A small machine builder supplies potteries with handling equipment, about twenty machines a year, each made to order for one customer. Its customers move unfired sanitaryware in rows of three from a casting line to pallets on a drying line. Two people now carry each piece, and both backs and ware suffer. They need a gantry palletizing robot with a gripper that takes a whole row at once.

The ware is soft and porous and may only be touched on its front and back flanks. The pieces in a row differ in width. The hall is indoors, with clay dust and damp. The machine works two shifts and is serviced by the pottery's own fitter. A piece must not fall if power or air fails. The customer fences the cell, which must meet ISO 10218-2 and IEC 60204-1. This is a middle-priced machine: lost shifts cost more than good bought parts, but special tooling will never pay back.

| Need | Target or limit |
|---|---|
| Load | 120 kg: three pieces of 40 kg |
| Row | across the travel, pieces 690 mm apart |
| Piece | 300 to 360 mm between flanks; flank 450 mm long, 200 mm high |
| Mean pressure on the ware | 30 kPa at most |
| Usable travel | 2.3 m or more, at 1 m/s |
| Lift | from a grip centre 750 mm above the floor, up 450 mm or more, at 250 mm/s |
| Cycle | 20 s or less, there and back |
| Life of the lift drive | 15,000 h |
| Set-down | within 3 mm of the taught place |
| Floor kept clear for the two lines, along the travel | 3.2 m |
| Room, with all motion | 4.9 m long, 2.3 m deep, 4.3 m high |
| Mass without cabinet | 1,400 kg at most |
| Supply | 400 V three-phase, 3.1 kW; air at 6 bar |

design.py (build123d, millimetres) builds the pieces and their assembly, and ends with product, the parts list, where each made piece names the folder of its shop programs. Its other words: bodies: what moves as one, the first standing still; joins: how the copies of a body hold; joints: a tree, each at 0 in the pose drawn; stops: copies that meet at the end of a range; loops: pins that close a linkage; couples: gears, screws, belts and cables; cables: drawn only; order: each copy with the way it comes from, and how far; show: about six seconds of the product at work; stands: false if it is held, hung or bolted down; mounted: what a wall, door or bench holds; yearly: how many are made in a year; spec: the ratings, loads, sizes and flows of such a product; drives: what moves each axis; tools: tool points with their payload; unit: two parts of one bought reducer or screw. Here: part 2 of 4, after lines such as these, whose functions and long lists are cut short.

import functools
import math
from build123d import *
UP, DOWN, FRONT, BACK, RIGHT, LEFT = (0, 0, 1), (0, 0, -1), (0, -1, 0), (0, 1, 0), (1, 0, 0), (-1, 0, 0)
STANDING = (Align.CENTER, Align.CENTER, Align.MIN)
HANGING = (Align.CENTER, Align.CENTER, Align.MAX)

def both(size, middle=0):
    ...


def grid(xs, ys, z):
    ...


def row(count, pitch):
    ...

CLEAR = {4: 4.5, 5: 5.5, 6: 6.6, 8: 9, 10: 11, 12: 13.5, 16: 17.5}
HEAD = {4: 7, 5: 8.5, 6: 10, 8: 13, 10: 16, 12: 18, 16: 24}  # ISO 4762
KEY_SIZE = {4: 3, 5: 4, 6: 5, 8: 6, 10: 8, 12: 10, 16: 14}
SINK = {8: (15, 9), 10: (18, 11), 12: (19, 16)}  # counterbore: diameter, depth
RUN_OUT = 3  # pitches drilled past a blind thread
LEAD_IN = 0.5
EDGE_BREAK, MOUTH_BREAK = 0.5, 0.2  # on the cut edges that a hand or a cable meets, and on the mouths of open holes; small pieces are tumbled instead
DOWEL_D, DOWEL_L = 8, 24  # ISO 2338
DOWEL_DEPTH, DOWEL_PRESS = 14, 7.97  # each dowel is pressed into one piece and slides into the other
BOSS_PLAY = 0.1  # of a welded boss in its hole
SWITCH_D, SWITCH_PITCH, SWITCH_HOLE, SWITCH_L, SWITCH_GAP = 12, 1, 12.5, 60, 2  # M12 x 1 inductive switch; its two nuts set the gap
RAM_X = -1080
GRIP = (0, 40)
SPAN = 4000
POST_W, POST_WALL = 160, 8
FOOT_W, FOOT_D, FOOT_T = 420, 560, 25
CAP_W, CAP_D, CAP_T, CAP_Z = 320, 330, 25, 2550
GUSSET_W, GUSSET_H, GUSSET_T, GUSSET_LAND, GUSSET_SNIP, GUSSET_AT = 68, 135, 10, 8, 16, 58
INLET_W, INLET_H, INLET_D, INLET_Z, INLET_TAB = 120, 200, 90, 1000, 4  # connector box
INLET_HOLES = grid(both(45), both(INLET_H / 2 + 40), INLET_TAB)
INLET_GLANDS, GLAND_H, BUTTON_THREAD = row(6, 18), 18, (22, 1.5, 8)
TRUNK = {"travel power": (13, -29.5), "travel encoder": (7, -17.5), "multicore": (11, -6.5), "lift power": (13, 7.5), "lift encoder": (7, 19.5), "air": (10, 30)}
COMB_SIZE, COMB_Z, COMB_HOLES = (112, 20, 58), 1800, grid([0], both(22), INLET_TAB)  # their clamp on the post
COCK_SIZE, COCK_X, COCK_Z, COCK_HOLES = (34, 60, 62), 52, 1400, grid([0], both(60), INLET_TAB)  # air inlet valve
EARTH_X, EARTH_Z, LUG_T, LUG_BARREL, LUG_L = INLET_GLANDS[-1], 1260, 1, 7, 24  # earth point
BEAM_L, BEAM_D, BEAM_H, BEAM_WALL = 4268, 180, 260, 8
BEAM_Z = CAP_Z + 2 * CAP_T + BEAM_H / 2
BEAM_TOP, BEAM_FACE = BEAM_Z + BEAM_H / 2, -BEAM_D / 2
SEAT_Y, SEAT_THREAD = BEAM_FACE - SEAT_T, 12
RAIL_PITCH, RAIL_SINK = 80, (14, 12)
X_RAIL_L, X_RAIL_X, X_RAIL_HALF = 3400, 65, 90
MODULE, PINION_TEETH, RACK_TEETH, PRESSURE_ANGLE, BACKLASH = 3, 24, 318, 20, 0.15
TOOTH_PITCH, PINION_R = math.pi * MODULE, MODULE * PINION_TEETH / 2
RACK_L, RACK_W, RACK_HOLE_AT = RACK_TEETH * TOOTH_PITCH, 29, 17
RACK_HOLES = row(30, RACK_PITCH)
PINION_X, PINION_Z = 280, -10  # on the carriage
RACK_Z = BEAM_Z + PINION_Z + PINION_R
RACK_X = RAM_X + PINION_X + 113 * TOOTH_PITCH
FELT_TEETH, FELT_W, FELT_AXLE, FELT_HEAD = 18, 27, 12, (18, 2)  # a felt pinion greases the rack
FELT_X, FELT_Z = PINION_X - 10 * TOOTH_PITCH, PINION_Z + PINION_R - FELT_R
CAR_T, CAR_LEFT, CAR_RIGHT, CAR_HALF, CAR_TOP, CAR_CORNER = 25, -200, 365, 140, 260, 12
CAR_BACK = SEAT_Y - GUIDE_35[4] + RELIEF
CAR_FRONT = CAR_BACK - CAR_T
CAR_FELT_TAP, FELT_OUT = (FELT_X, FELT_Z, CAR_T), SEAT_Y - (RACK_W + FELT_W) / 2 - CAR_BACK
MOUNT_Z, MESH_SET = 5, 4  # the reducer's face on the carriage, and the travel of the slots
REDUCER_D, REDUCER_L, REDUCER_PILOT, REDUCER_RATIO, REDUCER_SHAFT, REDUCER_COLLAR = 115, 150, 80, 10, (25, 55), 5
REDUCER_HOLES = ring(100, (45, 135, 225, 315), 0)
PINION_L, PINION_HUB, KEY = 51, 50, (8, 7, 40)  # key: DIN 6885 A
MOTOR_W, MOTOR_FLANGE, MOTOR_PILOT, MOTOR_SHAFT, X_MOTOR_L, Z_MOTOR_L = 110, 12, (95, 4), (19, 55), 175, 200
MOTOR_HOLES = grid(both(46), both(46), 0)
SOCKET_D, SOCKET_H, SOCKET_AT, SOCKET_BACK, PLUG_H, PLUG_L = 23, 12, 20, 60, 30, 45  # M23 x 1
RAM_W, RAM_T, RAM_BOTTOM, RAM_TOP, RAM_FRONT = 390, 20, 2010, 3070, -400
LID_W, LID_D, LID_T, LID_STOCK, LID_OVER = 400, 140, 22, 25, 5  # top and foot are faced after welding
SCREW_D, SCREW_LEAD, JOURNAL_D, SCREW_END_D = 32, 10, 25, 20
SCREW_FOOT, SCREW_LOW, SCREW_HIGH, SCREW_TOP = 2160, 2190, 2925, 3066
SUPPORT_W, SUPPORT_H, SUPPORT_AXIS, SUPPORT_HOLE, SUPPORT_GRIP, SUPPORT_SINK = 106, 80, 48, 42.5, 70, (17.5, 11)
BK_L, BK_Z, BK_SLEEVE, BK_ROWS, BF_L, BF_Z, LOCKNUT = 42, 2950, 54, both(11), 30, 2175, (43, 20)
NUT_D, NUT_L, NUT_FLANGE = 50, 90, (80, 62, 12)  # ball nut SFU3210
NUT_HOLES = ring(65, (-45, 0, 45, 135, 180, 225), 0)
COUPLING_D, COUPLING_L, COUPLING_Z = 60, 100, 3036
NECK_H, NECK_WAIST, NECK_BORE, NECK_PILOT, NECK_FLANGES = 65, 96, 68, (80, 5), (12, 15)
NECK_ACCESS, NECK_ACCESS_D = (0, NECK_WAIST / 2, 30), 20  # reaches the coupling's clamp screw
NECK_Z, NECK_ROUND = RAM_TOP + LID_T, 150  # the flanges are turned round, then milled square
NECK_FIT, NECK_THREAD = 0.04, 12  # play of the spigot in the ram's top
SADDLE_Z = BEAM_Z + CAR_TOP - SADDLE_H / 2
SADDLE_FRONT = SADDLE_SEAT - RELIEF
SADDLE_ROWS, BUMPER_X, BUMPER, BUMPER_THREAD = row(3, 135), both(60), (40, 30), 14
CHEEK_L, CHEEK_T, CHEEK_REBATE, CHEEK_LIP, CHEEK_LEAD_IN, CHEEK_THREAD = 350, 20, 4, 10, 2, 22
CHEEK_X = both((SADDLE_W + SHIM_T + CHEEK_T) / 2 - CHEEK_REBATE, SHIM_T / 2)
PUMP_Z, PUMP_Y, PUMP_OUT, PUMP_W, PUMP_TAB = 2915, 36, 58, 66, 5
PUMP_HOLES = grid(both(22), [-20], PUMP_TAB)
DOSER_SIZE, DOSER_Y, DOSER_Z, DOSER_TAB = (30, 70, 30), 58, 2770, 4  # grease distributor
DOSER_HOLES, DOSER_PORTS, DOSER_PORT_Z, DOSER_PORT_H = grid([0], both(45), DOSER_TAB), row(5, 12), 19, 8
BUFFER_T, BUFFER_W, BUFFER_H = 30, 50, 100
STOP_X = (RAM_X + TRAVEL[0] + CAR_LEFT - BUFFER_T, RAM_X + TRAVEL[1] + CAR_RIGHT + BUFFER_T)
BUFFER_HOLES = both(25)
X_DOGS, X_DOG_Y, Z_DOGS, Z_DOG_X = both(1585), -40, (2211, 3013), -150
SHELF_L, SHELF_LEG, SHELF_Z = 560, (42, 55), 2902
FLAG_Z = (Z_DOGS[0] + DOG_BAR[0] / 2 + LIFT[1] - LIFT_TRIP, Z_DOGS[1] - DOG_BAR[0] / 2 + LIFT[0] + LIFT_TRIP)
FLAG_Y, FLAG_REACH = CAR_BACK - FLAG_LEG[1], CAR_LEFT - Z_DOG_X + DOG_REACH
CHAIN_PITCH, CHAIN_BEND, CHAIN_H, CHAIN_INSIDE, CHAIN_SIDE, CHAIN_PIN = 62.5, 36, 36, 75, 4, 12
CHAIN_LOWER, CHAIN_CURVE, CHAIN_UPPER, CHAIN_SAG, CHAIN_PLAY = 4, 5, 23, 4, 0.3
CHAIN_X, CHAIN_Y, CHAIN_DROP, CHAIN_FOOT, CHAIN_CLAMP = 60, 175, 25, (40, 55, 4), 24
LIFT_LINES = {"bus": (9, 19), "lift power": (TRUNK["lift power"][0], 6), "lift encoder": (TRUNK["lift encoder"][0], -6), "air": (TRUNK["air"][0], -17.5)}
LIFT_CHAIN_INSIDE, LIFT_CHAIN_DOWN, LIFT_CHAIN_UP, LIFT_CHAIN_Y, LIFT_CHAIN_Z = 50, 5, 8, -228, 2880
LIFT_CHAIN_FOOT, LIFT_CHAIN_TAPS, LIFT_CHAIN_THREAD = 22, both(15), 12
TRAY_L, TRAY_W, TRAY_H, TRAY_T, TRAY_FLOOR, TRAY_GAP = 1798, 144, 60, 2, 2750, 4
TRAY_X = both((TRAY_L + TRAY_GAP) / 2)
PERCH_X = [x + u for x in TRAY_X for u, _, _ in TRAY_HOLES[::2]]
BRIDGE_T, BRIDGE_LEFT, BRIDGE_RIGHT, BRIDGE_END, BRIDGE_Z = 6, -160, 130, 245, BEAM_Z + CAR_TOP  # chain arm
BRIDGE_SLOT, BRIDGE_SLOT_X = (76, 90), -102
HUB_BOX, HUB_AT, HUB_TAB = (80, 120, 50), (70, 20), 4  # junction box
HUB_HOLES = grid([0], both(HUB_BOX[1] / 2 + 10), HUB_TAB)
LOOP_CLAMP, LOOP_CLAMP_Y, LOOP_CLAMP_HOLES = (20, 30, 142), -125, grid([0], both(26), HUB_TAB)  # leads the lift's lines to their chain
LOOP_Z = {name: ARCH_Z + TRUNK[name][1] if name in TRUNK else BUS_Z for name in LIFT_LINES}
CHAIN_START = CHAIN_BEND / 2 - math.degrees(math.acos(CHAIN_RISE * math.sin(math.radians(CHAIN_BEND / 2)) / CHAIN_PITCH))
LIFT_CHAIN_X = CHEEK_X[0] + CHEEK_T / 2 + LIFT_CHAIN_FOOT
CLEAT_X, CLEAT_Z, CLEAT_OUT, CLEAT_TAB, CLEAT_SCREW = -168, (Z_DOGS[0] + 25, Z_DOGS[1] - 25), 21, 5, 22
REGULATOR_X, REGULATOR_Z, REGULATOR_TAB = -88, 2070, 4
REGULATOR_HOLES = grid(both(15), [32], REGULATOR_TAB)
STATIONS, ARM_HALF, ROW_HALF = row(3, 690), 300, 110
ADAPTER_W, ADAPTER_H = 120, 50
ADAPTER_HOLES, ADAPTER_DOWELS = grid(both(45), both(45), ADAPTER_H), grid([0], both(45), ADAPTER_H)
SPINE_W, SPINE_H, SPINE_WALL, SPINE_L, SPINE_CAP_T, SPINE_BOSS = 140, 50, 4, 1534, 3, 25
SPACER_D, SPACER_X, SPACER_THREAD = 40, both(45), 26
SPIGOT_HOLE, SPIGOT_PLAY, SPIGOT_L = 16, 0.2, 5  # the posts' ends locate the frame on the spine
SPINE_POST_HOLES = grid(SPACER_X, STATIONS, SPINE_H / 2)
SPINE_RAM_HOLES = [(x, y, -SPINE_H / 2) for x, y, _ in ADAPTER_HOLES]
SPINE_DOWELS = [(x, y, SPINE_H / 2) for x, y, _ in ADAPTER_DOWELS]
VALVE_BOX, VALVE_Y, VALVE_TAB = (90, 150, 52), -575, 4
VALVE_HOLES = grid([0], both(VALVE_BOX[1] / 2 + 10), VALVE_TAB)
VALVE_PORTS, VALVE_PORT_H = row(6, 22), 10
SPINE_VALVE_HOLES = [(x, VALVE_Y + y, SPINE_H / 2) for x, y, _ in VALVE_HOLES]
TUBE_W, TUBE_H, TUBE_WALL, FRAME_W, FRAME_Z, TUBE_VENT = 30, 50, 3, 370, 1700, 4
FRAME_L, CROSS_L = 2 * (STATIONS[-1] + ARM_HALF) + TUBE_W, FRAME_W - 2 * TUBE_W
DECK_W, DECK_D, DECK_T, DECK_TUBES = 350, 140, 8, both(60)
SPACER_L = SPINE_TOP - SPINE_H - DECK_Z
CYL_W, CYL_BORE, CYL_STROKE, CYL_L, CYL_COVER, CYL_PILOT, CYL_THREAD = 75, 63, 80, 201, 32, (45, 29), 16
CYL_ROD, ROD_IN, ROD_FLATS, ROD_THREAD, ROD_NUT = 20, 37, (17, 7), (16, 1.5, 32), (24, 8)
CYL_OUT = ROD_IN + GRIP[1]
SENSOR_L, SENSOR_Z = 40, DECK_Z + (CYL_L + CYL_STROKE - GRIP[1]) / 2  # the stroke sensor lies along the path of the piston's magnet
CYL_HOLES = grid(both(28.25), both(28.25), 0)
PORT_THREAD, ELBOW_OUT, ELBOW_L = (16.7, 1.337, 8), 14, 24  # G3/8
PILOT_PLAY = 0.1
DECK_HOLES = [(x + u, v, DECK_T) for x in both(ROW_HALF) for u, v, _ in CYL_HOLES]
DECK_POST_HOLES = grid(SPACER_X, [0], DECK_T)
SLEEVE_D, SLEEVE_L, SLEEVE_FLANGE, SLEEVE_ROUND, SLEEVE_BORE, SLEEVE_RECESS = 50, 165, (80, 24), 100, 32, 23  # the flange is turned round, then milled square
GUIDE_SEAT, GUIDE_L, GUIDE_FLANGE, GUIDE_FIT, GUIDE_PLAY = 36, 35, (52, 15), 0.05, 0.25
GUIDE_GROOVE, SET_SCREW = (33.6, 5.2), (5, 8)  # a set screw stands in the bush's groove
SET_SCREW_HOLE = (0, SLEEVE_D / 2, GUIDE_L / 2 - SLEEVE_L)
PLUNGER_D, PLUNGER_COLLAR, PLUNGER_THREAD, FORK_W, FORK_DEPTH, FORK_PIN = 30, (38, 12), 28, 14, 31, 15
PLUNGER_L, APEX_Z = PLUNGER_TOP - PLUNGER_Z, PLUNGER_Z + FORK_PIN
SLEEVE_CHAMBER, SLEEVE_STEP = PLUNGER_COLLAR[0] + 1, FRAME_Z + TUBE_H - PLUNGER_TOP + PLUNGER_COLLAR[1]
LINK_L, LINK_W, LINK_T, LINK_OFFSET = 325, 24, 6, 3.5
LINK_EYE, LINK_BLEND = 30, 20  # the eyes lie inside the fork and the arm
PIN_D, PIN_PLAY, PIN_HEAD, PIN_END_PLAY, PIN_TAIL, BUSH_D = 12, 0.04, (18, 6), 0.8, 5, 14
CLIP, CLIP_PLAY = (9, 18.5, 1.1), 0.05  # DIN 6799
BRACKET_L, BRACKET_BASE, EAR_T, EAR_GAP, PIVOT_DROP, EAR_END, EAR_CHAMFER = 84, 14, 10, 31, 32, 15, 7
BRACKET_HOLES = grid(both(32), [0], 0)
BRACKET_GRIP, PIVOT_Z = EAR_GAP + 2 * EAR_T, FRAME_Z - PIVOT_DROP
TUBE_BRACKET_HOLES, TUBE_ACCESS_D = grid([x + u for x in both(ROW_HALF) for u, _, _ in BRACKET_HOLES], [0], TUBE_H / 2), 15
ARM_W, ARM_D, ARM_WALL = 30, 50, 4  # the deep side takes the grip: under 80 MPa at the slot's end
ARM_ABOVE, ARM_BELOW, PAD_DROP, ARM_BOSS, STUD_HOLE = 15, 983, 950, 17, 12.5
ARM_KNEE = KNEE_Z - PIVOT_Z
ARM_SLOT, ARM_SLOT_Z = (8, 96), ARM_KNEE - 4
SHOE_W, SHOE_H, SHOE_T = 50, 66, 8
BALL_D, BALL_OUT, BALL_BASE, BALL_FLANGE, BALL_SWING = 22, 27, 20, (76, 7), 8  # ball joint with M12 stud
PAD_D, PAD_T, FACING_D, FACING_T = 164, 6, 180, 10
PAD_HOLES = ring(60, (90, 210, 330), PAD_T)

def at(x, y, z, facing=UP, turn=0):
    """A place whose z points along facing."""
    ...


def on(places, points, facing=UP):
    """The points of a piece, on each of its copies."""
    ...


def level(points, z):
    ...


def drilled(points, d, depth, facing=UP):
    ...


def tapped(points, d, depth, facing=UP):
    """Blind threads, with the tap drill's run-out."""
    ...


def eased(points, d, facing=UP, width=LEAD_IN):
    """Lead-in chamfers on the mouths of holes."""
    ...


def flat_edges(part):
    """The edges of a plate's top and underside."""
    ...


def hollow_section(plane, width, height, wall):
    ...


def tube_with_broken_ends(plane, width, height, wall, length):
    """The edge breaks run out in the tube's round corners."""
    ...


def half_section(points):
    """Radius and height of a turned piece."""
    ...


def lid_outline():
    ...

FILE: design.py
def make_ram_foot():
    with BuildPart() as part:
        extrude(lid_outline(), LID_T)
        chamfer(flat_edges(part), EDGE_BREAK)
        drilled(level(ADAPTER_HOLES, LID_T), 12, LID_T)
        drilled(level(ADAPTER_DOWELS, LID_T), DOWEL_D, LID_T)
        eased(level(ADAPTER_DOWELS, 0), DOWEL_D, DOWN)
    return part.part


def make_motor_neck():
    pilot, drop = (NECK_PILOT[0] - NECK_FIT) / 2, NECK_PILOT[1]
    recess, step = MOTOR_PILOT[0] / 2, NECK_H - MOTOR_PILOT[1] - 1
    low, high = NECK_FLANGES[0], NECK_H - NECK_FLANGES[1]
    with BuildPart() as part:
        revolve(half_section([(NECK_BORE / 2, -drop), (pilot - LEAD_IN, -drop), (pilot, LEAD_IN - drop), (pilot, 0), (NECK_ROUND / 2, 0), (NECK_ROUND / 2, low), (NECK_WAIST / 2, low),
                              (NECK_WAIST / 2, high), (NECK_ROUND / 2, high), (NECK_ROUND / 2, NECK_H), (recess + LEAD_IN, NECK_H), (recess, NECK_H - LEAD_IN), (recess, step), (NECK_BORE / 2, step)]))
        Box(MOTOR_W, MOTOR_W, 3 * NECK_H, mode=Mode.INTERSECT)
        drilled(level(MOTOR_HOLES, NECK_H), 8, NECK_FLANGES[1])
        drilled(MOTOR_HOLES, CLEAR[6], low, DOWN)
        drilled([NECK_ACCESS], NECK_ACCESS_D, NECK_WAIST / 2, BACK)
    return part.part


# ================================================================ gripper
def make_gripper_adapter():
    """Each reamed hole carries a dowel at both ends: one for the ram's foot, one for the spine."""
    with BuildPart() as part:
        Box(ADAPTER_W, ADAPTER_W, ADAPTER_H, align=STANDING)
        drilled(ADAPTER_HOLES, CLEAR[12], ADAPTER_H)
        drilled(ADAPTER_DOWELS, DOWEL_PRESS, ADAPTER_H)
        eased(ADAPTER_DOWELS, DOWEL_PRESS)
        eased(level(ADAPTER_DOWELS, 0), DOWEL_PRESS, DOWN)
    return part.part


def make_spine():
    with BuildPart() as part:
        tube_with_broken_ends(Plane.XZ, SPINE_W, SPINE_H, SPINE_WALL, SPINE_L)
        drilled(level(SPINE_POST_HOLES + SPINE_RAM_HOLES, SPINE_H / 2), SPINE_BOSS, SPINE_H)
        for side in (UP, DOWN):
            eased(level(SPINE_POST_HOLES + SPINE_RAM_HOLES, side[2] * SPINE_H / 2), SPINE_BOSS, side)
        drilled(SPINE_VALVE_HOLES, 4, SPINE_WALL)
        drilled(SPINE_DOWELS, DOWEL_D, SPINE_WALL)
        eased(SPINE_DOWELS, DOWEL_D)
    return part.part


def boss(hole, length, bore, sink=None, recess=None):
    """Is welded flush into both walls of a tube."""
    with BuildPart() as part:
        Cylinder((hole - BOSS_PLAY) / 2, length, align=STANDING)
        chamfer(part.edges().filter_by(GeomType.CIRCLE), LEAD_IN)
        Hole(bore / 2)
        if sink:
            drilled([(0, 0, length)], *sink)
        if recess:
            drilled([(0, 0, 0)], *recess, DOWN)
    return part.part


def make_spine_boss():
    return boss(SPINE_BOSS, SPINE_H, CLEAR[12], SINK[12], (SPIGOT_HOLE, SPIGOT_L + 1))  # the M12 screws clamp through it


def make_spine_cap():
    with BuildPart() as part:
        with BuildSketch():
            RectangleRounded(SPINE_W - SPINE_WALL, SPINE_H - SPINE_WALL, 1.5 * SPINE_WALL)
        extrude(amount=SPINE_CAP_T)
    return part.part


def make_spacer_post():
    """Stands on its lower shoulder at z = 0."""
    r, spigot = SPACER_D / 2, (SPIGOT_HOLE - SPIGOT_PLAY) / 2
    end = [(0, -SPIGOT_L), (spigot - LEAD_IN, -SPIGOT_L), (spigot, LEAD_IN - SPIGOT_L), (spigot, 0), (r - 1, 0), (r, 1)]
    with BuildPart() as part:
        revolve(half_section(end + [(x, SPACER_L - z) for x, z in reversed(end)]))
        tapped([(0, 0, SPACER_L + SPIGOT_L)], 12, SPACER_THREAD)
        tapped([(0, 0, -SPIGOT_L)], 12, SPACER_THREAD, DOWN)
    return part.part


def frame_tube(length, mitred, carries_brackets):
    """50 x 30 tube along x; a mitred one has its long side at -y."""
    with BuildPart() as part:
        extrude(hollow_section(Plane.YZ, TUBE_W, TUBE_H, TUBE_WALL), length / 2, both=True)
        if mitred:
            for way in (-1, 1):
                split(bisect_by=Plane((way * (length - TUBE_W) / 2, 0, 0), z_dir=(-way, -1, 0)))
        if carries_brackets:
            drilled(TUBE_BRACKET_HOLES, CLEAR[8], TUBE_H)
            drilled(TUBE_BRACKET_HOLES, TUBE_ACCESS_D, TUBE_H / 2)
            eased(TUBE_BRACKET_HOLES, TUBE_ACCESS_D, width=EDGE_BREAK)
        elif not mitred:
            drilled([(0, 0, -TUBE_H / 2)], TUBE_VENT, TUBE_WALL, DOWN)  # lets the air out while it is welded shut
    return part.part


def make_side_tube():
    return frame_tube(FRAME_L, True, False)


def make_end_tube():
    return frame_tube(FRAME_W, True, True)


def make_cross_tube():
    return frame_tube(CROSS_L, False, True)


def make_deck_tube():
    return frame_tube(CROSS_L, False, False)


def make_cylinder_deck():
    with BuildPart() as part:
        with BuildSketch():
            RectangleRounded(DECK_W, DECK_D, 5)
        extrude(amount=DECK_T)
        chamfer(flat_edges(part), EDGE_BREAK)
        drilled(grid(both(ROW_HALF), [0], DECK_T), CYL_PILOT[0] + 1, DECK_T)
        drilled(DECK_HOLES, CLEAR[8], DECK_T)
        drilled(DECK_POST_HOLES, SPIGOT_HOLE, DECK_T)
        Hole(SWITCH_HOLE / 2)  # for the part sensor
    return part.part


def make_guide_sleeve():
    """Centres on the cylinder's spigot and hangs from its flange at z = 0; the step in its bore stops the plunger when the arms are open."""
    recess, chamber, bore, bush, flange = (CYL_PILOT[0] + PILOT_PLAY) / 2, SLEEVE_CHAMBER / 2, SLEEVE_BORE / 2, GUIDE_SEAT / 2, SLEEVE_FLANGE
    with BuildPart() as part:
        revolve(half_section([(recess + LEAD_IN, 0), (recess, -LEAD_IN), (recess, -SLEEVE_RECESS), (chamber, -SLEEVE_RECESS), (chamber, -SLEEVE_STEP), (bore, -SLEEVE_STEP), (bore, GUIDE_L + 1 - SLEEVE_L),
                              (bush, GUIDE_L + 1 - SLEEVE_L), (bush, LEAD_IN - SLEEVE_L), (bush + LEAD_IN, -SLEEVE_L), (SLEEVE_D / 2 - LEAD_IN, -SLEEVE_L), (SLEEVE_D / 2, LEAD_IN - SLEEVE_L),
                              (SLEEVE_D / 2, -flange[1]), (SLEEVE_ROUND / 2, -flange[1]), (SLEEVE_ROUND / 2, 0)]))
        Box(flange[0], flange[0], SLEEVE_L, align=HANGING, mode=Mode.INTERSECT)
        drilled(CYL_HOLES, CLEAR[8], flange[1])
        drilled([SET_SCREW_HOLE], SET_SCREW[0], SLEEVE_D / 2, BACK)
    return part.part


def make_guide_bush():
    bore, shank, flange = (PLUNGER_D + GUIDE_PLAY) / 2, (GUIDE_SEAT - GUIDE_FIT) / 2, GUIDE_FLANGE
    floor, (low, high) = GUIDE_GROOVE[0] / 2, both(GUIDE_GROOVE[1] / 2, GUIDE_L / 2)
    with BuildPart() as part:
        revolve(half_section([(bore + LEAD_IN, -flange[1]), (flange[0] / 2 - 1, -flange[1]), (flange[0] / 2, 1 - flange[1]), (flange[0] / 2, 0), (shank, 0), (shank, low), (floor, low),
                              (floor, high), (shank, high), (shank, GUIDE_L - 1), (shank - LEAD_IN, GUIDE_L), (bore, GUIDE_L), (bore, LEAD_IN - flange[1])]))
    return part.part


def make_plunger():
    """Is locked on the piston rod on the bench; its fork is no wider than its shank, so it goes in and out through the bush with the cylinder."""
    shank, collar, neck = PLUNGER_D / 2, PLUNGER_COLLAR[0] / 2, PLUNGER_L - PLUNGER_COLLAR[1]
    with BuildPart() as part:
        revolve(half_section([(0, 0), (shank - 1, 0), (shank, 1), (shank, neck), (collar, neck), (collar, PLUNGER_L - 1), (collar - 1, PLUNGER_L), (0, PLUNGER_L)]))
        Box(FORK_W, 2 * PLUNGER_D, FORK_DEPTH, align=STANDING, mode=Mode.SUBTRACT)
        drilled([(shank, 0, FORK_PIN)], PIN_D, PLUNGER_D, RIGHT)
        drilled([(0, 0, PLUNGER_L)], ROD_THREAD[0], PLUNGER_THREAD)  # M16 x 1.5
        drilled([(0, 0, PLUNGER_L)], ROD_THREAD[0] - ROD_THREAD[1], PLUNGER_THREAD + RUN_OUT * ROD_THREAD[1])
    return part.part


def make_pivot_bracket():
    """Hangs from its base at z = 0."""
    height = PIVOT_DROP + EAR_END
    with BuildPart() as part:
        Box(BRACKET_GRIP, TUBE_W, height, align=HANGING)
        chamfer(part.edges().filter_by(Axis.X).group_by(Axis.Z)[0], EAR_CHAMFER)
        Box(EAR_GAP, TUBE_W, height, align=HANGING, mode=Mode.SUBTRACT)
        Box(BRACKET_L, TUBE_W, BRACKET_BASE, align=HANGING)
        drilled([(BRACKET_GRIP / 2, 0, -PIVOT_DROP)], BUSH_D, BRACKET_GRIP, RIGHT)
        drilled(BRACKET_HOLES, 8, BRACKET_BASE)
    return part.part


def make_arm():
    """Hangs from its pivot at z = 0; the pad is on its +y side."""
    with BuildPart() as part:
        extrude(hollow_section(Plane.XY.offset(-ARM_BELOW), ARM_W, ARM_D, ARM_WALL), ARM_ABOVE + ARM_BELOW)
        chamfer(flat_edges(part), EDGE_BREAK)
        with BuildSketch(Plane.XZ):
            with Locations((LINK_OFFSET, ARM_SLOT_Z)):
                SlotOverall(ARM_SLOT[1], ARM_SLOT[0], rotation=90)
        extrude(amount=ARM_D, both=True, mode=Mode.SUBTRACT)
        drilled([(ARM_W / 2, 0, ARM_KNEE)], PIN_D, ARM_W, RIGHT)
        drilled([(ARM_W / 2, 0, 0)], ARM_BOSS, ARM_W, RIGHT)
        drilled([(0, ARM_D / 2, -PAD_DROP)], ARM_BOSS, ARM_D, BACK)
    return part.part


def make_pivot_boss():
    return boss(ARM_BOSS, ARM_W, PIN_D)  # takes a knock from the side


def make_stud_boss():
    return boss(ARM_BOSS, ARM_D, STUD_HOLE)  # the ball stud's nut clamps through it


def make_arm_shoe():
    with BuildPart() as part:
        with BuildSketch():
            RectangleRounded(SHOE_W, SHOE_H, 5)
        extrude(amount=SHOE_T)
        Hole(CLEAR[12] / 2)
    return part.part


def make_link():
    with BuildPart() as part:
        with BuildSketch() as outline:
            Rectangle(LINK_L, LINK_W, align=(Align.MIN, Align.CENTER))
            with Locations((0, 0), (LINK_L, 0)):
                Circle(LINK_EYE / 2)
            fillet(outline.vertices().filter_by_position(Axis.X, 0, LINK_L), LINK_BLEND)
        extrude(amount=LINK_T)
        chamfer(flat_edges(part), EDGE_BREAK)
        drilled(grid((0, LINK_L), [0], LINK_T), BUSH_D, LINK_T)
        eased(grid((0, LINK_L), [0], LINK_T), BUSH_D)
    return part.part


def pin_profile(grip):
    """A headed pin with a groove for its E-clip; the head bears at z = 0."""
    r, head, groove = (PIN_D - PIN_PLAY) / 2, PIN_HEAD, -grip - PIN_END_PLAY
    behind = groove - CLIP[2] - CLIP_PLAY
    end = behind - PIN_TAIL
    return [(0, end), (r - 1, end), (r, end + 1), (r, behind), (CLIP[0] / 2, behind), (CLIP[0] / 2, groove), (r, groove), (r, 0), (head[0] / 2, 0), (head[0] / 2, head[1]), (0, head[1])]


def headed_pin(grip):
    with BuildPart() as part:
        revolve(half_section(pin_profile(grip)))
    return part.part


def make_pivot_pin():
    return headed_pin(BRACKET_GRIP)


def make_link_pin():
    return headed_pin(ARM_W)


def make_pad_disc():
    with BuildPart() as part:
        Cylinder(PAD_D / 2, PAD_T, align=STANDING)
        drilled(PAD_HOLES, 5, PAD_T)
    return part.part


def make_pad_facing():
    with BuildPart() as part:
        Cylinder(FACING_D / 2, FACING_T, align=STANDING)
    return part.part


# ================================================================ bought: fasteners
@functools.cache
def make_screw(d, length):
    """ISO 4762."""
    with BuildPart() as part:
        revolve(half_section([(0, -length), (d / 2 - 0.6, -length), (d / 2, 0.6 - length), (d / 2, 0), (HEAD[d] / 2, 0), (HEAD[d] / 2, 0.9 * d), (HEAD[d] / 2 - 0.1 * d, d), (0, d)]))
        with BuildSketch(Plane.XY.offset(d)):
            RegularPolygon(KEY_SIZE[d] / 2, 6, major_radius=False)
        extrude(amount=-0.55 * d, mode=Mode.SUBTRACT)
    return part.part


@functools.cache
def make_nut(d, flats, height, collar=0):
    with BuildPart() as part:
        with BuildSketch():
            RegularPolygon(flats / 2, 6, major_radius=False)
        extrude(amount=height)
        if collar:
            Cylinder(flats / 2 - 1, height + collar, align=STANDING)
        Hole(d / 2)
    return part.part


@functools.cache
def make_ring(bore, outside, height):
    with BuildPart() as part:
        Cylinder(outside / 2, height, align=STANDING)
        Hole(bore / 2)
    return part.part


def make_set_screw():
    """ISO 4026."""
    d, length = SET_SCREW
    with BuildPart() as part:
        Cylinder(d / 2, length, align=HANGING)
        chamfer(part.edges().sort_by(Axis.Z)[0], 0.6)
        with BuildSketch():
            RegularPolygon(d / 4, 6, major_radius=False)
        extrude(amount=-0.6 * d, mode=Mode.SUBTRACT)
    return part.part


def make_dowel():
    with BuildPart() as part:
        Cylinder(DOWEL_D / 2, DOWEL_L, align=STANDING)
        chamfer(part.edges().filter_by(GeomType.CIRCLE), 0.8)
    return part.part


def make_clip():
    with BuildPart() as part:
        with BuildSketch():
            Circle(CLIP[1] / 2)
            Circle(CLIP[0] / 2, mode=Mode.SUBTRACT)
            Rectangle(CLIP[1], 0.85 * CLIP[0], align=(Align.MIN, Align.CENTER), mode=Mode.SUBTRACT)
        extrude(amount=CLIP[2])
    return part.part


def make_anchor():
    """M16 wedge anchor with washer and nut; its end in the concrete is left off."""
    with BuildPart() as part:
        revolve(half_section([(0, -FOOT_T), (8, -FOOT_T), (8, 0), (15, 0), (15, 3), (8, 3), (8, 43), (6, 45), (0, 45)]))
        with BuildSketch(Plane.XY.offset(3)):
            RegularPolygon(12, 6, major_radius=False)
        extrude(amount=14)
    return part.part


def make_key():
    with BuildPart() as part:
        with BuildSketch():
            SlotOverall(KEY[2], KEY[0], rotation=90)
        extrude(amount=KEY[1])
    return part.part


# ================================================================ bought: guides and drives
def rail_section(guide, play=0):
    w, h = guide[0] / 2 + play, guide[1] + play
    side = [(w, 0), (w, 0.25 * h), (w - 4, 0.4 * h), (w - 4, 0.55 * h), (w, 0.7 * h), (w, h - 2), (w - 2, h)]
    with BuildSketch(Plane.YZ) as section:
        Polygon(*side, *[(-y, z) for y, z in reversed(side)], align=None)
    return section.sketch


def make_rail(guide, length, holes):
    with BuildPart() as part:
        extrude(rail_section(guide), length / 2, both=True)
        drilled(grid(holes, [0], guide[1]), CLEAR[8], guide[1])
        drilled(grid(holes, [0], guide[1]), *RAIL_SINK)
    return part.part


def make_block(guide):
    """Stands on the rail's foot at z = 0, with a wiper cap at each end."""
    _, _, width, length, height, square, depth = guide
    with BuildPart() as part:
        with Locations((0, 0, 7)):
            Box(length - 32, width, height - 7, align=STANDING)
            Box(length, width - 3, height - 10, align=STANDING)
        extrude(rail_section(guide, 0.04), length, both=True, mode=Mode.SUBTRACT)
        drilled(grid(both(square / 2), both(square / 2), height), 8, depth)
    return part.part


def make_rack():
    """Pitch line on the x axis, teeth toward -y; it begins and ends in a gap."""
    slope, half = math.tan(math.radians(PRESSURE_ANGLE)), TOOTH_PITCH / 4 - BACKLASH / 4
    flank = [(-half - 1.25 * MODULE * slope, 1.25 * MODULE), (MODULE * slope - half, -MODULE)]
    teeth = [(x + u, v) for x in row(RACK_TEETH, TOOTH_PITCH) for u, v in flank + [(-u, v) for u, v in reversed(flank)]]
    end, back = RACK_L / 2 - 0.1, RACK_W - MODULE
    with BuildPart() as part:
        with BuildSketch():
            Polygon((-end, back), (-end, 1.25 * MODULE), *teeth, (end, 1.25 * MODULE), (end, back), align=None)
        extrude(amount=RACK_W)
        drilled(grid(RACK_HOLES, [RACK_HOLE_AT], RACK_W), CLEAR[8], RACK_W)
        drilled(grid(RACK_HOLES, [RACK_HOLE_AT], RACK_W), *SINK[8])
    return part.part


def gear_section(teeth, z):
    """One tooth points along +y."""
    pressure, pitch = math.radians(PRESSURE_ANGLE), MODULE * teeth / 2
    base, root, tip = pitch * math.cos(pressure), pitch - 1.25 * MODULE, pitch + MODULE

    def flank(r, way):
        roll = math.acos(min(base / r, 1))
        angle = (TOOTH_PITCH - BACKLASH) / (4 * pitch) + math.tan(pressure) - pressure - math.tan(roll) + roll
        return way * r * math.sin(angle), r * math.cos(angle)

    with BuildSketch() as tooth:
        with BuildLine():
            for way in (-1, 1):
                Line(flank(root - 1, way), flank(base, way))
                ThreePointArc(flank(base, way), flank(pitch, way), flank(tip, way))
            Line(flank(tip, -1), flank(tip, 1))
            Line(flank(root - 1, -1), flank(root - 1, 1))
        make_face()
    with BuildSketch(Plane.XY.offset(z)) as section:
        Circle(root)
        with PolarLocations(0, teeth):
            add(tooth.sketch)
    return section.sketch


def make_pinion():
    """Hub at z = 0; the keyway lies under the tooth that points along +y."""
    with BuildPart() as part:
        extrude(gear_section(PINION_TEETH, PINION_L - RACK_W), RACK_W)
        Cylinder(PINION_HUB / 2, PINION_L, align=STANDING)
        Hole(REDUCER_SHAFT[0] / 2)
        Box(KEY[0], REDUCER_SHAFT[0] / 2 + 3.3, PINION_L, align=(Align.CENTER, Align.MIN, Align.MIN), mode=Mode.SUBTRACT)
    return part.part


def make_felt_pinion():
    with BuildPart() as part:
        extrude(gear_section(FELT_TEETH, FELT_OUT), FELT_W)
        Hole(FELT_AXLE / 2 + 0.05)
    return part.part


def make_felt_axle():
    """Its hexagon bears at z = 0; the grease enters at the end of its M10 shank."""
    end = FELT_OUT + FELT_W + 0.2
    with BuildPart() as part:
        revolve(half_section([(0, -CAR_T), (5, -CAR_T), (5, 0), (FELT_AXLE / 2, 0), (FELT_AXLE / 2, end), (FELT_HEAD[0] / 2, end), (FELT_HEAD[0] / 2, end + FELT_HEAD[1]), (0, end + FELT_HEAD[1])]))
        with BuildSketch():
            RegularPolygon(8, 6, major_radius=False)
        extrude(amount=FELT_OUT - 0.2)
    return part.part


KEY_Z, KEY_FLOOR = -REDUCER_COLLAR - PINION_L / 2, REDUCER_SHAFT[0] / 2 - 4


def make_reducer_housing():
    """Output face at z = 0, motor face on top."""
    with BuildPart() as part:
        revolve(half_section([(17.55, -4), (REDUCER_PILOT / 2 - LEAD_IN, -4), (REDUCER_PILOT / 2 - 0.02, LEAD_IN - 4), (REDUCER_PILOT / 2 - 0.02, 0), (REDUCER_D / 2, 0),
                              (REDUCER_D / 2, REDUCER_L), (MOTOR_PILOT[0] / 2, REDUCER_L), (MOTOR_PILOT[0] / 2, REDUCER_L - 5), (26, REDUCER_L - 5), (26, 88), (12.55, 88), (12.55, 70), (45, 70), (45, 30), (17.55, 30)]))
        with BuildSketch(Plane.XY.offset(REDUCER_L - 45)):
            RectangleRounded(REDUCER_D + 1, REDUCER_D + 1, 14)
            Circle(REDUCER_D / 2 - 5, mode=Mode.SUBTRACT)
        extrude(amount=45)
        drilled(REDUCER_HOLES, 10, 18, DOWN)
        drilled(level(MOTOR_HOLES, REDUCER_L), 8, 18)
    return part.part


def make_reducer_output():
    r, length = REDUCER_SHAFT[0] / 2, REDUCER_SHAFT[1]
    with BuildPart() as part:
        revolve(half_section([(0, -length), (r - 1, -length), (r, 1 - length), (r, -REDUCER_COLLAR), (17.5, -REDUCER_COLLAR), (17.5, 30.1), (43, 30.1), (43, 62), (0, 62)]))
        with BuildSketch(Plane.XZ.offset(-KEY_FLOOR)):
            with Locations((0, KEY_Z)):
                SlotOverall(KEY[2], KEY[0], rotation=90)
        extrude(amount=-KEY[1], mode=Mode.SUBTRACT)
        drilled([(0, 0, -length)], 10, 25, DOWN)
    return part.part


def make_reducer_input():
    """Sun shaft with the clamp hub for the motor's shaft."""
    with BuildPart() as part:
        revolve(half_section([(0, 62.5), (16, 62.5), (16, 69.9), (12.5, 69.9), (12.5, 88.1), (23, 88.1), (23, REDUCER_L - 10), (0, REDUCER_L - 10)]))
        drilled([(0, 0, REDUCER_L)], MOTOR_SHAFT[0], MOTOR_SHAFT[1] + 2)
    return part.part


def motor_sockets(length):
    return grid(both(SOCKET_AT), [MOTOR_W / 2], length - SOCKET_BACK)

def make_motor_stator(length):
    """Flange face at z = 0; encoder cap on top, power and encoder sockets on the +y side."""
    body = length - 28
    with BuildPart() as part:
        with BuildSketch():
            RectangleRounded(MOTOR_W, MOTOR_W, 10)
        extrude(amount=MOTOR_FLANGE)
        with BuildSketch(Plane.XY.offset(MOTOR_FLANGE)):
            Rectangle(MOTOR_W, MOTOR_W)
            with Locations(*grid(both(MOTOR_W / 2), both(MOTOR_W / 2), 0)):
                RectangleRounded(38, 38, 10, mode=Mode.SUBTRACT)
        extrude(amount=body - MOTOR_FLANGE)
        Cylinder(45, length, align=STANDING)
        fillet(part.edges().sort_by(Axis.Z)[-1], 8)
        Cylinder(MOTOR_PILOT[0] / 2 - 0.02, MOTOR_PILOT[1], align=HANGING)
        with Locations(*on([Location()], motor_sockets(length), BACK)):
            Cylinder(SOCKET_D / 2, SOCKET_H, align=STANDING)
        revolve(half_section([(0, -MOTOR_PILOT[1]), (12.55, -MOTOR_PILOT[1]), (12.55, 20), (29, 20), (29, body - 30), (10.05, body - 30), (10.05, body), (0, body)]), mode=Mode.SUBTRACT)
        drilled(level(MOTOR_HOLES, MOTOR_FLANGE), CLEAR[8], MOTOR_FLANGE)
    return part.part


def make_motor_rotor(length):
    r, out, body = MOTOR_SHAFT[0] / 2, MOTOR_SHAFT[1], length - 28
    with BuildPart() as part:
        revolve(half_section([(0, -out), (r - 1, -out), (r, 1 - out), (r, -MOTOR_PILOT[1]), (12.5, -MOTOR_PILOT[1]), (12.5, 20.1), (28.4, 20.1), (28.4, body - 30.1), (10, body - 30.1), (10, body - 1), (0, body - 1)]))
    return part.part


def make_motor_plug():
    """Keyed M23 elbow; its cable leaves toward -y."""
    with BuildPart() as part:
        Cylinder(14, PLUG_H + 14, align=STANDING)
        fillet(part.edges().sort_by(Axis.Z)[-1], 5)
        with Locations(at(0, 0, PLUG_H, FRONT)):
            Cylinder(11, PLUG_L, align=STANDING)
        drilled([(0, 0, 0)], SOCKET_D, SOCKET_H + 1, DOWN)
    return part.part


LOCKNUT_Z = SCREW_HIGH + BK_SLEEVE


def make_ball_screw():
    steps = [(JOURNAL_D, SCREW_FOOT, SCREW_LOW), (SCREW_D, SCREW_LOW, SCREW_HIGH), (JOURNAL_D, SCREW_HIGH, LOCKNUT_Z + LOCKNUT[1] + 2), (SCREW_END_D, LOCKNUT_Z + LOCKNUT[1] + 2, SCREW_TOP)]
    with BuildPart() as part:
        revolve(half_section([(0, 0), *[(d / 2, z - SCREW_FOOT) for d, low, high in steps for z in (low, high)], (0, SCREW_TOP - SCREW_FOOT)]))
        chamfer([part.edges().sort_by(Axis.Z)[k] for k in (0, -1)], 1)
    return part.part


def make_ball_nut():
    """The flange bears upward at z = 0."""
    with BuildPart() as part:
        Cylinder(NUT_FLANGE[0] / 2, NUT_FLANGE[2], align=HANGING)
        Box(NUT_FLANGE[0], NUT_FLANGE[1], NUT_FLANGE[2], align=HANGING, mode=Mode.INTERSECT)
        Cylinder(NUT_D / 2 - 0.02, NUT_L - NUT_FLANGE[2], align=STANDING)
        Hole(SCREW_D / 2 + 0.05)
        drilled(NUT_HOLES, CLEAR[8], NUT_FLANGE[2])
    return part.part


def support_holes(rows, sunk=0):
    return [(x, SUPPORT_GRIP - SUPPORT_AXIS - sunk, z) for x in both(SUPPORT_HOLE) for z in rows]


def make_support(length, rows):
    """Housing of a screw support unit with its outer rings and seals; its foot looks to -y."""
    with BuildPart() as part:
        with BuildSketch():
            with Locations((0, -SUPPORT_AXIS)):
                Rectangle(SUPPORT_W, SUPPORT_GRIP, align=(Align.CENTER, Align.MIN))
                Rectangle(64, SUPPORT_H, align=(Align.CENTER, Align.MIN))
        extrude(amount=length / 2, both=True)
        Hole(18.05)
        Cylinder(22.05, length - 13.8, mode=Mode.SUBTRACT)
        drilled(support_holes(rows), CLEAR[10], SUPPORT_GRIP, BACK)
        drilled(support_holes(rows), *SUPPORT_SINK, BACK)
    return part.part


def make_support_inner(length, low, high):
    """Inner rings and spacers."""
    with BuildPart() as part:
        with Locations((0, 0, low)):
            Cylinder(18, high - low, align=STANDING)
        Cylinder(22, length - 14)
        Hole(JOURNAL_D / 2)
    return part.part


def make_locknut():
    with BuildPart() as part:
        Cylinder(LOCKNUT[0] / 2, LOCKNUT[1], align=STANDING)
        Box(35, 35, LOCKNUT[1], align=STANDING, mode=Mode.INTERSECT)
        Hole(JOURNAL_D / 2)
    return part.part


def make_coupling():
    """Double-disc coupling with two clamp hubs."""
    r = COUPLING_D / 2
    with BuildPart() as part:
        revolve(half_section([(SCREW_END_D / 2, 0), (r, 0), (r, 28), (r - 6, 28), (r - 6, 34), (r, 34), (r, COUPLING_L - 34), (r - 6, COUPLING_L - 34), (r - 6, COUPLING_L - 28), (r, COUPLING_L - 28),
                              (r, COUPLING_L), (MOTOR_SHAFT[0] / 2, COUPLING_L), (MOTOR_SHAFT[0] / 2, COUPLING_L / 2), (SCREW_END_D / 2, COUPLING_L / 2)]))
    return part.part


def make_buffer():
    """Polyurethane block on a steel backing with two M8 threads."""
    with BuildPart() as part:
        Box(BUFFER_W, BUFFER_H, BUFFER_T, align=STANDING)
        fillet(part.edges().group_by(Axis.Z)[-1], 4)
        drilled(grid([0], BUFFER_HOLES, 0), 8, 13, DOWN)
    return part.part


def make_bumper():
    with BuildPart() as part:
        Cylinder(BUMPER[0] / 2, BUMPER[1], align=STANDING)
        fillet(part.edges().sort_by(Axis.Z)[-1], 3)
        Cylinder(4, 10, align=HANGING)
    return part.part


# ================================================================ bought: pneumatics
def cylinder_section(z):
    with BuildSketch(Plane.XY.offset(z)) as section:
        RectangleRounded(CYL_W, CYL_W, 8)
    return section.sketch


def port(z):
    return CYL_W / 2, 0, z


PORT_Z = (CYL_COVER / 2, CYL_L - CYL_COVER / 2)


def make_cylinder_nose():
    """Front cover, its mounting face at z = 0."""
    with BuildPart() as part:
        extrude(cylinder_section(0), CYL_COVER)
        Cylinder(CYL_PILOT[0] / 2, CYL_PILOT[1], align=HANGING)
        chamfer(part.edges().sort_by(Axis.Z)[0], 1)
        Hole(CYL_ROD / 2 + 0.04)
        drilled(CYL_HOLES, 8, CYL_THREAD, DOWN)
        drilled([port(PORT_Z[0])], PORT_THREAD[0], 11, RIGHT)
    return part.part


def make_cylinder_barrel():
    with BuildPart() as part:
        extrude(cylinder_section(CYL_COVER), CYL_L - 2 * CYL_COVER)
        Hole(CYL_BORE / 2)
        with Locations(*grid(both(12), both(CYL_W / 2), CYL_L / 2)):
            Box(5, 10, CYL_L, mode=Mode.SUBTRACT)  # sensor slots
    return part.part


def make_cylinder_cap():
    with BuildPart() as part:
        extrude(cylinder_section(CYL_L - CYL_COVER), CYL_COVER)
        drilled(level(CYL_HOLES, CYL_L), 12, 6)
        drilled([port(PORT_Z[1])], PORT_THREAD[0], 11, RIGHT)
    return part.part


def make_piston_rod():
    thread, piston = ROD_THREAD, CYL_BORE / 2 - 0.04
    low, high = CYL_COVER + CYL_STROKE - GRIP[1], CYL_L - CYL_COVER - GRIP[1]
    with BuildPart() as part:
        revolve(half_section([(0, -CYL_OUT - thread[2]), (thread[0] / 2, -CYL_OUT - thread[2]), (thread[0] / 2, -CYL_OUT), (CYL_ROD / 2, -CYL_OUT), (CYL_ROD / 2, low), (piston, low), (piston, high), (0, high)]))
        with Locations(*grid(both((ROD_FLATS[0] + CYL_ROD) / 2), [0], -CYL_OUT)):
            Box(CYL_ROD, CYL_ROD, ROD_FLATS[1], align=STANDING, mode=Mode.SUBTRACT)
    return part.part


def make_elbow(check):
    """Banjo throttle: the working tube leaves toward +x, the pilot tube toward -x. With a check valve it is taller and has a release button."""
    top = 31 if check else 23
    with BuildPart() as part:
        revolve(half_section([(0, -PORT_THREAD[2]), (PORT_THREAD[0] / 2, -PORT_THREAD[2]), (PORT_THREAD[0] / 2, 0), (11, 0), (11, top), (4, top), (4, top + 7), (0, top + 7)]))
        for d, facing in ((12, RIGHT), (9, LEFT)):
            sockets([(0, 0, ELBOW_OUT)], d, ELBOW_L, facing)
    return part.part


def make_stroke_sensor():
    with BuildPart() as part:
        Box(5, SENSOR_L, 7, align=STANDING)
    return part.part


def housing(size, tab, holes, screw=6):
    """A box on a foot plate that stands out at both ends."""
    with BuildSketch() as foot:
        RectangleRounded(size[0], 2 * (holes[-1][1] + 11), 6)
    with BuildSketch() as body:
        RectangleRounded(size[0], size[1], 6)
    extrude(foot.sketch, tab)
    extrude(body.sketch, size[2])
    drilled(holes, CLEAR[screw], tab)


def sockets(points, d, height, facing=UP):
    with Locations(*on([Location()], points, facing)):
        Cylinder(d / 2, height, align=STANDING)


VALVE_SIDE, VALVE_REAR, VALVE_INPUT = 25, (22, 30), (6, 20)


def make_valve_terminal():
    with BuildPart() as part:
        housing(VALVE_BOX, VALVE_TAB, VALVE_HOLES, 4)
        with Locations(*grid([0], row(5, VALVE_PORTS[1] - VALVE_PORTS[0]), VALVE_BOX[2])):
            Box(VALVE_BOX[0], 1.5, 40, mode=Mode.SUBTRACT)  # between the six valves
        sockets(grid(both(VALVE_SIDE), VALVE_PORTS, VALVE_BOX[2]), 12, VALVE_PORT_H)
        sockets(grid(both(VALVE_REAR[0]), [VALVE_BOX[1] / 2], VALVE_REAR[1]), 17, VALVE_PORT_H, BACK)
        for way, facing in ((-1, LEFT), (1, RIGHT)):
            sockets(grid([way * VALVE_BOX[0] / 2], VALVE_PORTS, VALVE_INPUT[1]), 9, VALVE_INPUT[0], facing)
    return part.part


def make_air_valve():
    """The supply hose is coupled from below; its knob shuts the supply and vents the robot's hose."""
    with BuildPart() as part:
        housing(COCK_SIZE, INLET_TAB, COCK_HOLES)
        sockets([(0, COCK_SIZE[1] / 2, INLET_D / 2)], 17, GLAND_H, BACK)
        sockets([(0, -COCK_SIZE[1] / 2, INLET_D / 2)], 12, 22, FRONT)
        sockets([(0, 0, COCK_SIZE[2])], 30, 18)
    return part.part


REGULATOR_OUT = 28


def make_regulator():
    """Filter regulator with pressure switch, on its wall bracket; the bowl hangs toward -y."""
    with BuildPart() as part:
        with Locations((0, 10, 0)):
            Box(50, 64, REGULATOR_TAB, align=STANDING)
        Box(50, 40, 2 * REGULATOR_OUT - 4, align=STANDING)
        sockets([(0, -20, REGULATOR_OUT)], 38, 60, FRONT)
        sockets([(0, 0, 2 * REGULATOR_OUT - 4)], 34, 12)
        sockets([(-25, 0, REGULATOR_OUT)], 17, 10, LEFT)
        sockets([(25, 0, REGULATOR_OUT)], 17, 10, RIGHT)
        drilled(REGULATOR_HOLES, CLEAR[6], REGULATOR_TAB)
    return part.part


def make_ball_stud():
    """Its hexagon bears at z = 0."""
    with BuildPart() as part:
        with BuildSketch():
            RegularPolygon(9.5, 6, major_radius=False)
        extrude(amount=8)
        Cylinder(6, BALL_OUT, align=STANDING)
        Cylinder(6, SHOE_T + ARM_D + 16, align=HANGING)
        with Locations((0, 0, BALL_OUT)):
            Sphere(BALL_D / 2)
    return part.part


def make_ball_socket():
    """Its flange lies on z = 0."""
    flange = BALL_FLANGE
    with BuildPart() as part:
        revolve(half_section([(0, 0), (flange[0] / 2, 0), (flange[0] / 2, flange[1] - 1), (flange[0] / 2 - 1, flange[1]), (22, flange[1]), (22, BALL_BASE), (16, BALL_BASE + 7), (0, BALL_BASE + 7)]))
        with Locations((0, 0, BALL_BASE)):
            Sphere(BALL_D / 2 + 0.04, mode=Mode.SUBTRACT)
        drilled(level(PAD_HOLES, flange[1]), CLEAR[5], flange[1])
    return part.part


# ================================================================ bought: electrics and energy chain
def make_switch():
    """M12 x 1 barrel, its sensing face at z = 0."""
    with BuildPart() as part:
        Cylinder(SWITCH_D / 2, SWITCH_L - 10, align=STANDING)
        Cylinder(SWITCH_D / 2 - 1.5, SWITCH_L, align=STANDING)
    return part.part


def make_connector_box():
    with BuildPart() as part:
        housing((INLET_W, INLET_H, INLET_D), INLET_TAB, INLET_HOLES)
        sockets(grid(INLET_GLANDS, [INLET_H / 2], INLET_D / 2), 17, GLAND_H, BACK)
        with Locations(*grid(both(28), [-INLET_H / 2], INLET_D / 2 + 8)):
            Box(44, 30, 66, align=(Align.CENTER, Align.MAX, Align.CENTER))  # keyed sockets for the cabinet's power and signal plugs
        drilled([(0, 0, INLET_D)], BUTTON_THREAD[0], BUTTON_THREAD[2] + 2)
    return part.part


def make_trunk_clamp():
    with BuildPart() as part:
        housing(COMB_SIZE, INLET_TAB, COMB_HOLES)
        for x, (d, _) in zip(INLET_GLANDS, TRUNK.values()):
            drilled([(-x, COMB_SIZE[1] / 2, INLET_D / 2)], d, COMB_SIZE[1], BACK)
    return part.part


def make_loop_clamp():
    with BuildPart() as part:
        housing(LOOP_CLAMP, HUB_TAB, LOOP_CLAMP_HOLES)
        for name, (d, _) in LIFT_LINES.items():
            drilled([(LOOP_CLAMP[0] / 2, 0, LOOP_Z[name] - BRIDGE_Z - BRIDGE_T)], d, LOOP_CLAMP[0], RIGHT)
    return part.part


def make_earth_lug():
    """Its crimp barrel points along -y."""
    with BuildPart() as part:
        with BuildSketch():
            Circle(6)
            Rectangle(LUG_BARREL, LUG_L / 2 + 1, align=(Align.CENTER, Align.MAX))
            Circle(CLEAR[6] / 2, mode=Mode.SUBTRACT)
        extrude(amount=LUG_T)
        sockets([(0, -LUG_L / 2, LUG_BARREL / 2 + LUG_T / 2)], LUG_BARREL, LUG_L / 2, FRONT)
    return part.part


def make_stop_button():
    with BuildPart() as part:
        r, depth = BUTTON_THREAD[0] / 2, BUTTON_THREAD[2]
        revolve(half_section([(0, -depth), (r, -depth), (r, 0), (15, 0), (15, 12), (9, 12), (9, 20), (20, 20), (20, 28), (14, 34), (0, 35)]))
    return part.part


HUB_SOCKETS, HUB_SOCKET_H = (-30, -14, 14, 30), 12


def make_junction_box():
    with BuildPart() as part:
        housing(HUB_BOX, HUB_TAB, HUB_HOLES)
        sockets(grid(HUB_SOCKETS, [-HUB_BOX[1] / 2], 34), 14, HUB_SOCKET_H, FRONT)
        sockets(grid([-HUB_BOX[0] / 2], row(3, 40), 34), 19, HUB_SOCKET_H, LEFT)
    return part.part


def make_grease_pump():
    """Its bracket lies on z = 0; reservoir and motor rise along +y."""
    with BuildPart() as part:
        with Locations((0, 15, 0)):
            Box(PUMP_W, 90, PUMP_TAB, align=STANDING)
        with Locations((0, 5, 0)):
            Box(PUMP_W, 24, PUMP_OUT + 30, align=STANDING)
        sockets([(0, 17, PUMP_OUT)], 58, 60, BACK)
        sockets([(0, 77, PUMP_OUT)], 64, 48, BACK)
        drilled(PUMP_HOLES, CLEAR[6], PUMP_TAB)
    return part.part


def make_grease_distributor():
    """The pump feeds its top; five outlets lie on each side."""
    with BuildPart() as part:
        housing(DOSER_SIZE, DOSER_TAB, DOSER_HOLES)
        sockets([(0, DOSER_PORTS[-1], DOSER_SIZE[2])], 12, DOSER_PORT_H)
        for side in (LEFT, RIGHT):
            sockets(grid([side[0] * DOSER_SIZE[0] / 2], DOSER_PORTS, DOSER_PORT_Z), 10, DOSER_PORT_H, side)
    return part.part


CLEAT_LANES = (-6, 6)


def make_cleat():
    with BuildPart() as part:
        Box(30, 18, CLEAT_OUT + 9, align=STANDING)
        with Locations((CLEAT_SCREW / 2, 0, 0)):
            Box(CLEAT_SCREW + 16, 18, CLEAT_TAB, align=STANDING)
        drilled(grid(CLEAT_LANES, [9], CLEAT_OUT), 10.6, 18, BACK)
        drilled([(CLEAT_SCREW, 0, CLEAT_TAB)], CLEAR[6], CLEAT_TAB)
    return part.part


def chain_cheeks(inside, x, inner, length):
    """A pair of side plates round the pivot at x that reach to x + length: inner ones carry the pins, outer ones the eyes."""
    start = inside / 2 + (0 if inner else CHAIN_SIDE + CHAIN_PLAY)
    with BuildSketch() as plate:
        with Locations((x, 0)):
            Circle(CHAIN_H / 2)
            with Locations((length / 2, 0)):
                Rectangle(abs(length), CHAIN_H)
            if not inner:
                Circle((CHAIN_PIN + CHAIN_PLAY) / 2, mode=Mode.SUBTRACT)
    for way, facing in ((-1, FRONT), (1, BACK)):
        extrude(Plane.XZ.offset(-way * start) * plate.sketch, CHAIN_SIDE, dir=facing)
        if inner:
            sockets([(x, way * start, 0)], CHAIN_PIN, 2 * CHAIN_SIDE, facing)


def make_chain_link(inside):
    with BuildPart() as part:
        with Locations((CHAIN_PITCH / 2, 0, 0)):
            Box(CHAIN_PITCH - CHAIN_H - 2, inside + 4 * CHAIN_SIDE, CHAIN_H)
            Box(CHAIN_PITCH, inside, CHAIN_H - 2 * CHAIN_SIDE, mode=Mode.SUBTRACT)
        chain_cheeks(inside, 0, False, CHAIN_PITCH - CHAIN_H / 2 - 1)
        chain_cheeks(inside, CHAIN_PITCH, True, CHAIN_H / 2 + 1 - CHAIN_PITCH)
    return part.part


def chain_clamp(inside, lines, moving):
    """What all end brackets have: side plates round the pivot at the origin, and a split block that grips each line."""
    with Locations((-CHAIN_FOOT[0], 0, 0)):
        Box(CHAIN_CLAMP, inside + 4 * CHAIN_SIDE, CHAIN_H)
    chain_cheeks(inside, 0, not moving, -CHAIN_FOOT[0] - CHAIN_CLAMP / 2)
    for d, lane in lines.values():
        drilled([(CHAIN_CLAMP / 2 - CHAIN_FOOT[0], lane, 0)], d, CHAIN_CLAMP, RIGHT)


def make_chain_end(moving):
    """The moving one hangs from its feet."""
    back, out, thick = CHAIN_FOOT
    foot = CHAIN_DROP - thick / 2 if moving else thick / 2 - CHAIN_H / 2
    with BuildPart() as part:
        chain_clamp(CHAIN_INSIDE, TRUNK, moving)
        with Locations((-back, 0, foot)):
            Box(CHAIN_CLAMP, 2 * out + 18, thick)
        if moving:
            with Locations((-back, 0, CHAIN_H / 2)):
                Box(CHAIN_CLAMP, CHAIN_INSIDE, CHAIN_DROP - CHAIN_H / 2, align=STANDING)
        drilled(grid([-back], both(out), foot + thick / 2), CLEAR[6], thick)
    return part.part


def lift_chain_taps(facing):
    return grid([-CHAIN_FOOT[0]], LIFT_CHAIN_TAPS, facing[2] * LIFT_CHAIN_FOOT)


def make_lift_chain_end(moving):
    """Its foot, on the outside of the bend, has two M6 inserts."""
    facing = UP if moving else DOWN
    with BuildPart() as part:
        chain_clamp(LIFT_CHAIN_INSIDE, LIFT_LINES, moving)
        with Locations(at(-CHAIN_FOOT[0], 0, facing[2] * CHAIN_H / 2, facing)):
            Box(CHAIN_CLAMP, LIFT_CHAIN_INSIDE, LIFT_CHAIN_FOOT - CHAIN_H / 2, align=STANDING)
        drilled(lift_chain_taps(facing), 6, LIFT_CHAIN_THREAD, facing)
    return part.part


def chain_bend():
    return [CHAIN_START + CHAIN_BEND * k for k in range(CHAIN_CURVE)]


def chain_headings(rolled):
    """The direction of each link when that many more lie in the tray; the upper run sags."""
    upper = CHAIN_UPPER - rolled
    sag = CHAIN_SAG * (upper / CHAIN_UPPER) ** 2
    return [0] * (CHAIN_LOWER + rolled) + chain_bend() + [180 + sag * (1 - 2 * k / (upper - 1)) for k in range(upper)]


def lift_chain_headings(raised):
    """The same for the lift's chain, when that many links have gone over to the ram's side."""
    return [0] * (LIFT_CHAIN_DOWN - raised) + chain_bend() + [180] * (LIFT_CHAIN_UP + raised)


def chain_places(start, headings):
    """Where each link lies, and last the moving end."""
    places, pivot = [], Vector()
    for heading in headings:
        places.append(start * Pos(pivot) * Rot(0, -heading, 0))
        pivot += Vector(CHAIN_PITCH, 0, 0).rotate(Axis.Y, -heading)
    return places + [start * Pos(pivot)]


# ================================================================ where the copies stand
posts = [at(x, 0, 0) for x in both(SPAN / 2)]
post_sides = [post * Rot(0, 0, turn) for post in posts for turn in (0, 90, 180, 270)]
beam_sides = [post * Rot(0, 0, turn) for post in posts for turn in (0, 180)]
upper_caps = [post * Pos(0, 0, CAP_Z + CAP_T) for post in posts]
gussets = ([side * at(x - GUSSET_T / 2, -POST_W / 2, CAP_Z, RIGHT, 180) for side in post_sides for x in both(GUSSET_AT)]
           + [side * at(x + GUSSET_T / 2, BEAM_FACE, CAP_Z + 2 * CAP_T, LEFT) for side in beam_sides for x in both(GUSSET_AT)])
x_rails = [at(X_RAIL_X, SEAT_Y, z, FRONT) for z in both(X_RAIL_HALF, BEAM_Z)]
rack = at(RACK_X, SEAT_Y, RACK_Z, FRONT)
stops = [at(STOP_X[0], BEAM_FACE, BEAM_Z, UP, 180), at(STOP_X[1], BEAM_FACE, BEAM_Z, DOWN)]
dogs = [at(x, X_DOG_Y, BEAM_TOP, UP, 180) for x in X_DOGS] + [at(RAM_X + Z_DOG_X, RAM_FRONT, z, FRONT, 90) for z in Z_DOGS]
perches = [at(x, BEAM_D / 2, TRAY_FLOOR - TRAY_T, DOWN, 180) for x in PERCH_X]
trays = [at(x, CHAIN_Y, TRAY_FLOOR - TRAY_T) for x in TRAY_X]
inlet, comb, cock, earth = (at(x - SPAN / 2, POST_W / 2, z, BACK) for x, z in ((0, INLET_Z), (0, COMB_Z), (COCK_X, COCK_Z), (EARTH_X, EARTH_Z)))
chain_start = Pos(CHAIN_X, CHAIN_Y, TRAY_FLOOR + CHAIN_H / 2)
*chain_links, chain_end = chain_places(chain_start, chain_headings(0))

carriage = at(RAM_X, CAR_BACK, BEAM_Z, FRONT)
reducer = carriage * Pos(PINION_X, PINION_Z, MOUNT_Z)
mount = reducer * Rot(0, 180, 0)
pinion = mount * Pos(0, 0, REDUCER_COLLAR)
x_motor = reducer * Pos(0, 0, REDUCER_L)
felt = carriage * at(FELT_X, FELT_Z, 0, DOWN)
cheeks = [Location(Plane((RAM_X + x + way * CHEEK_T / 2, CAR_FRONT, SADDLE_Z), (0, 0, -way), (-way, 0, 0))) for way, x in zip((-1, 1), CHEEK_X)]
saddle = at(RAM_X, SADDLE_FRONT, SADDLE_Z, BACK)
bridge = at(RAM_X, 0, BRIDGE_Z)
hub = bridge * Pos(*HUB_AT, BRIDGE_T)
loop_clamp = bridge * at(BRIDGE_SLOT_X, LOOP_CLAMP_Y, BRIDGE_T, UP, 90)
shelf = at(RAM_X, CAR_BACK, SHELF_Z)
flags = [Location(Plane((RAM_X + CAR_LEFT, FLAG_Y, z), UP, LEFT)) for z in FLAG_Z]
pump, doser = (at(RAM_X + CHEEK_X[1] + CHEEK_T / 2, CAR_FRONT - y, z, RIGHT) for y, z in ((PUMP_Y, PUMP_Z), (DOSER_Y, DOSER_Z)))
lift_chain_start = Pos(RAM_X + LIFT_CHAIN_X, LIFT_CHAIN_Y, LIFT_CHAIN_Z) * Rot(0, 90, 0)
*lift_chain_links, lift_chain_end = chain_places(lift_chain_start, lift_chain_headings(0))
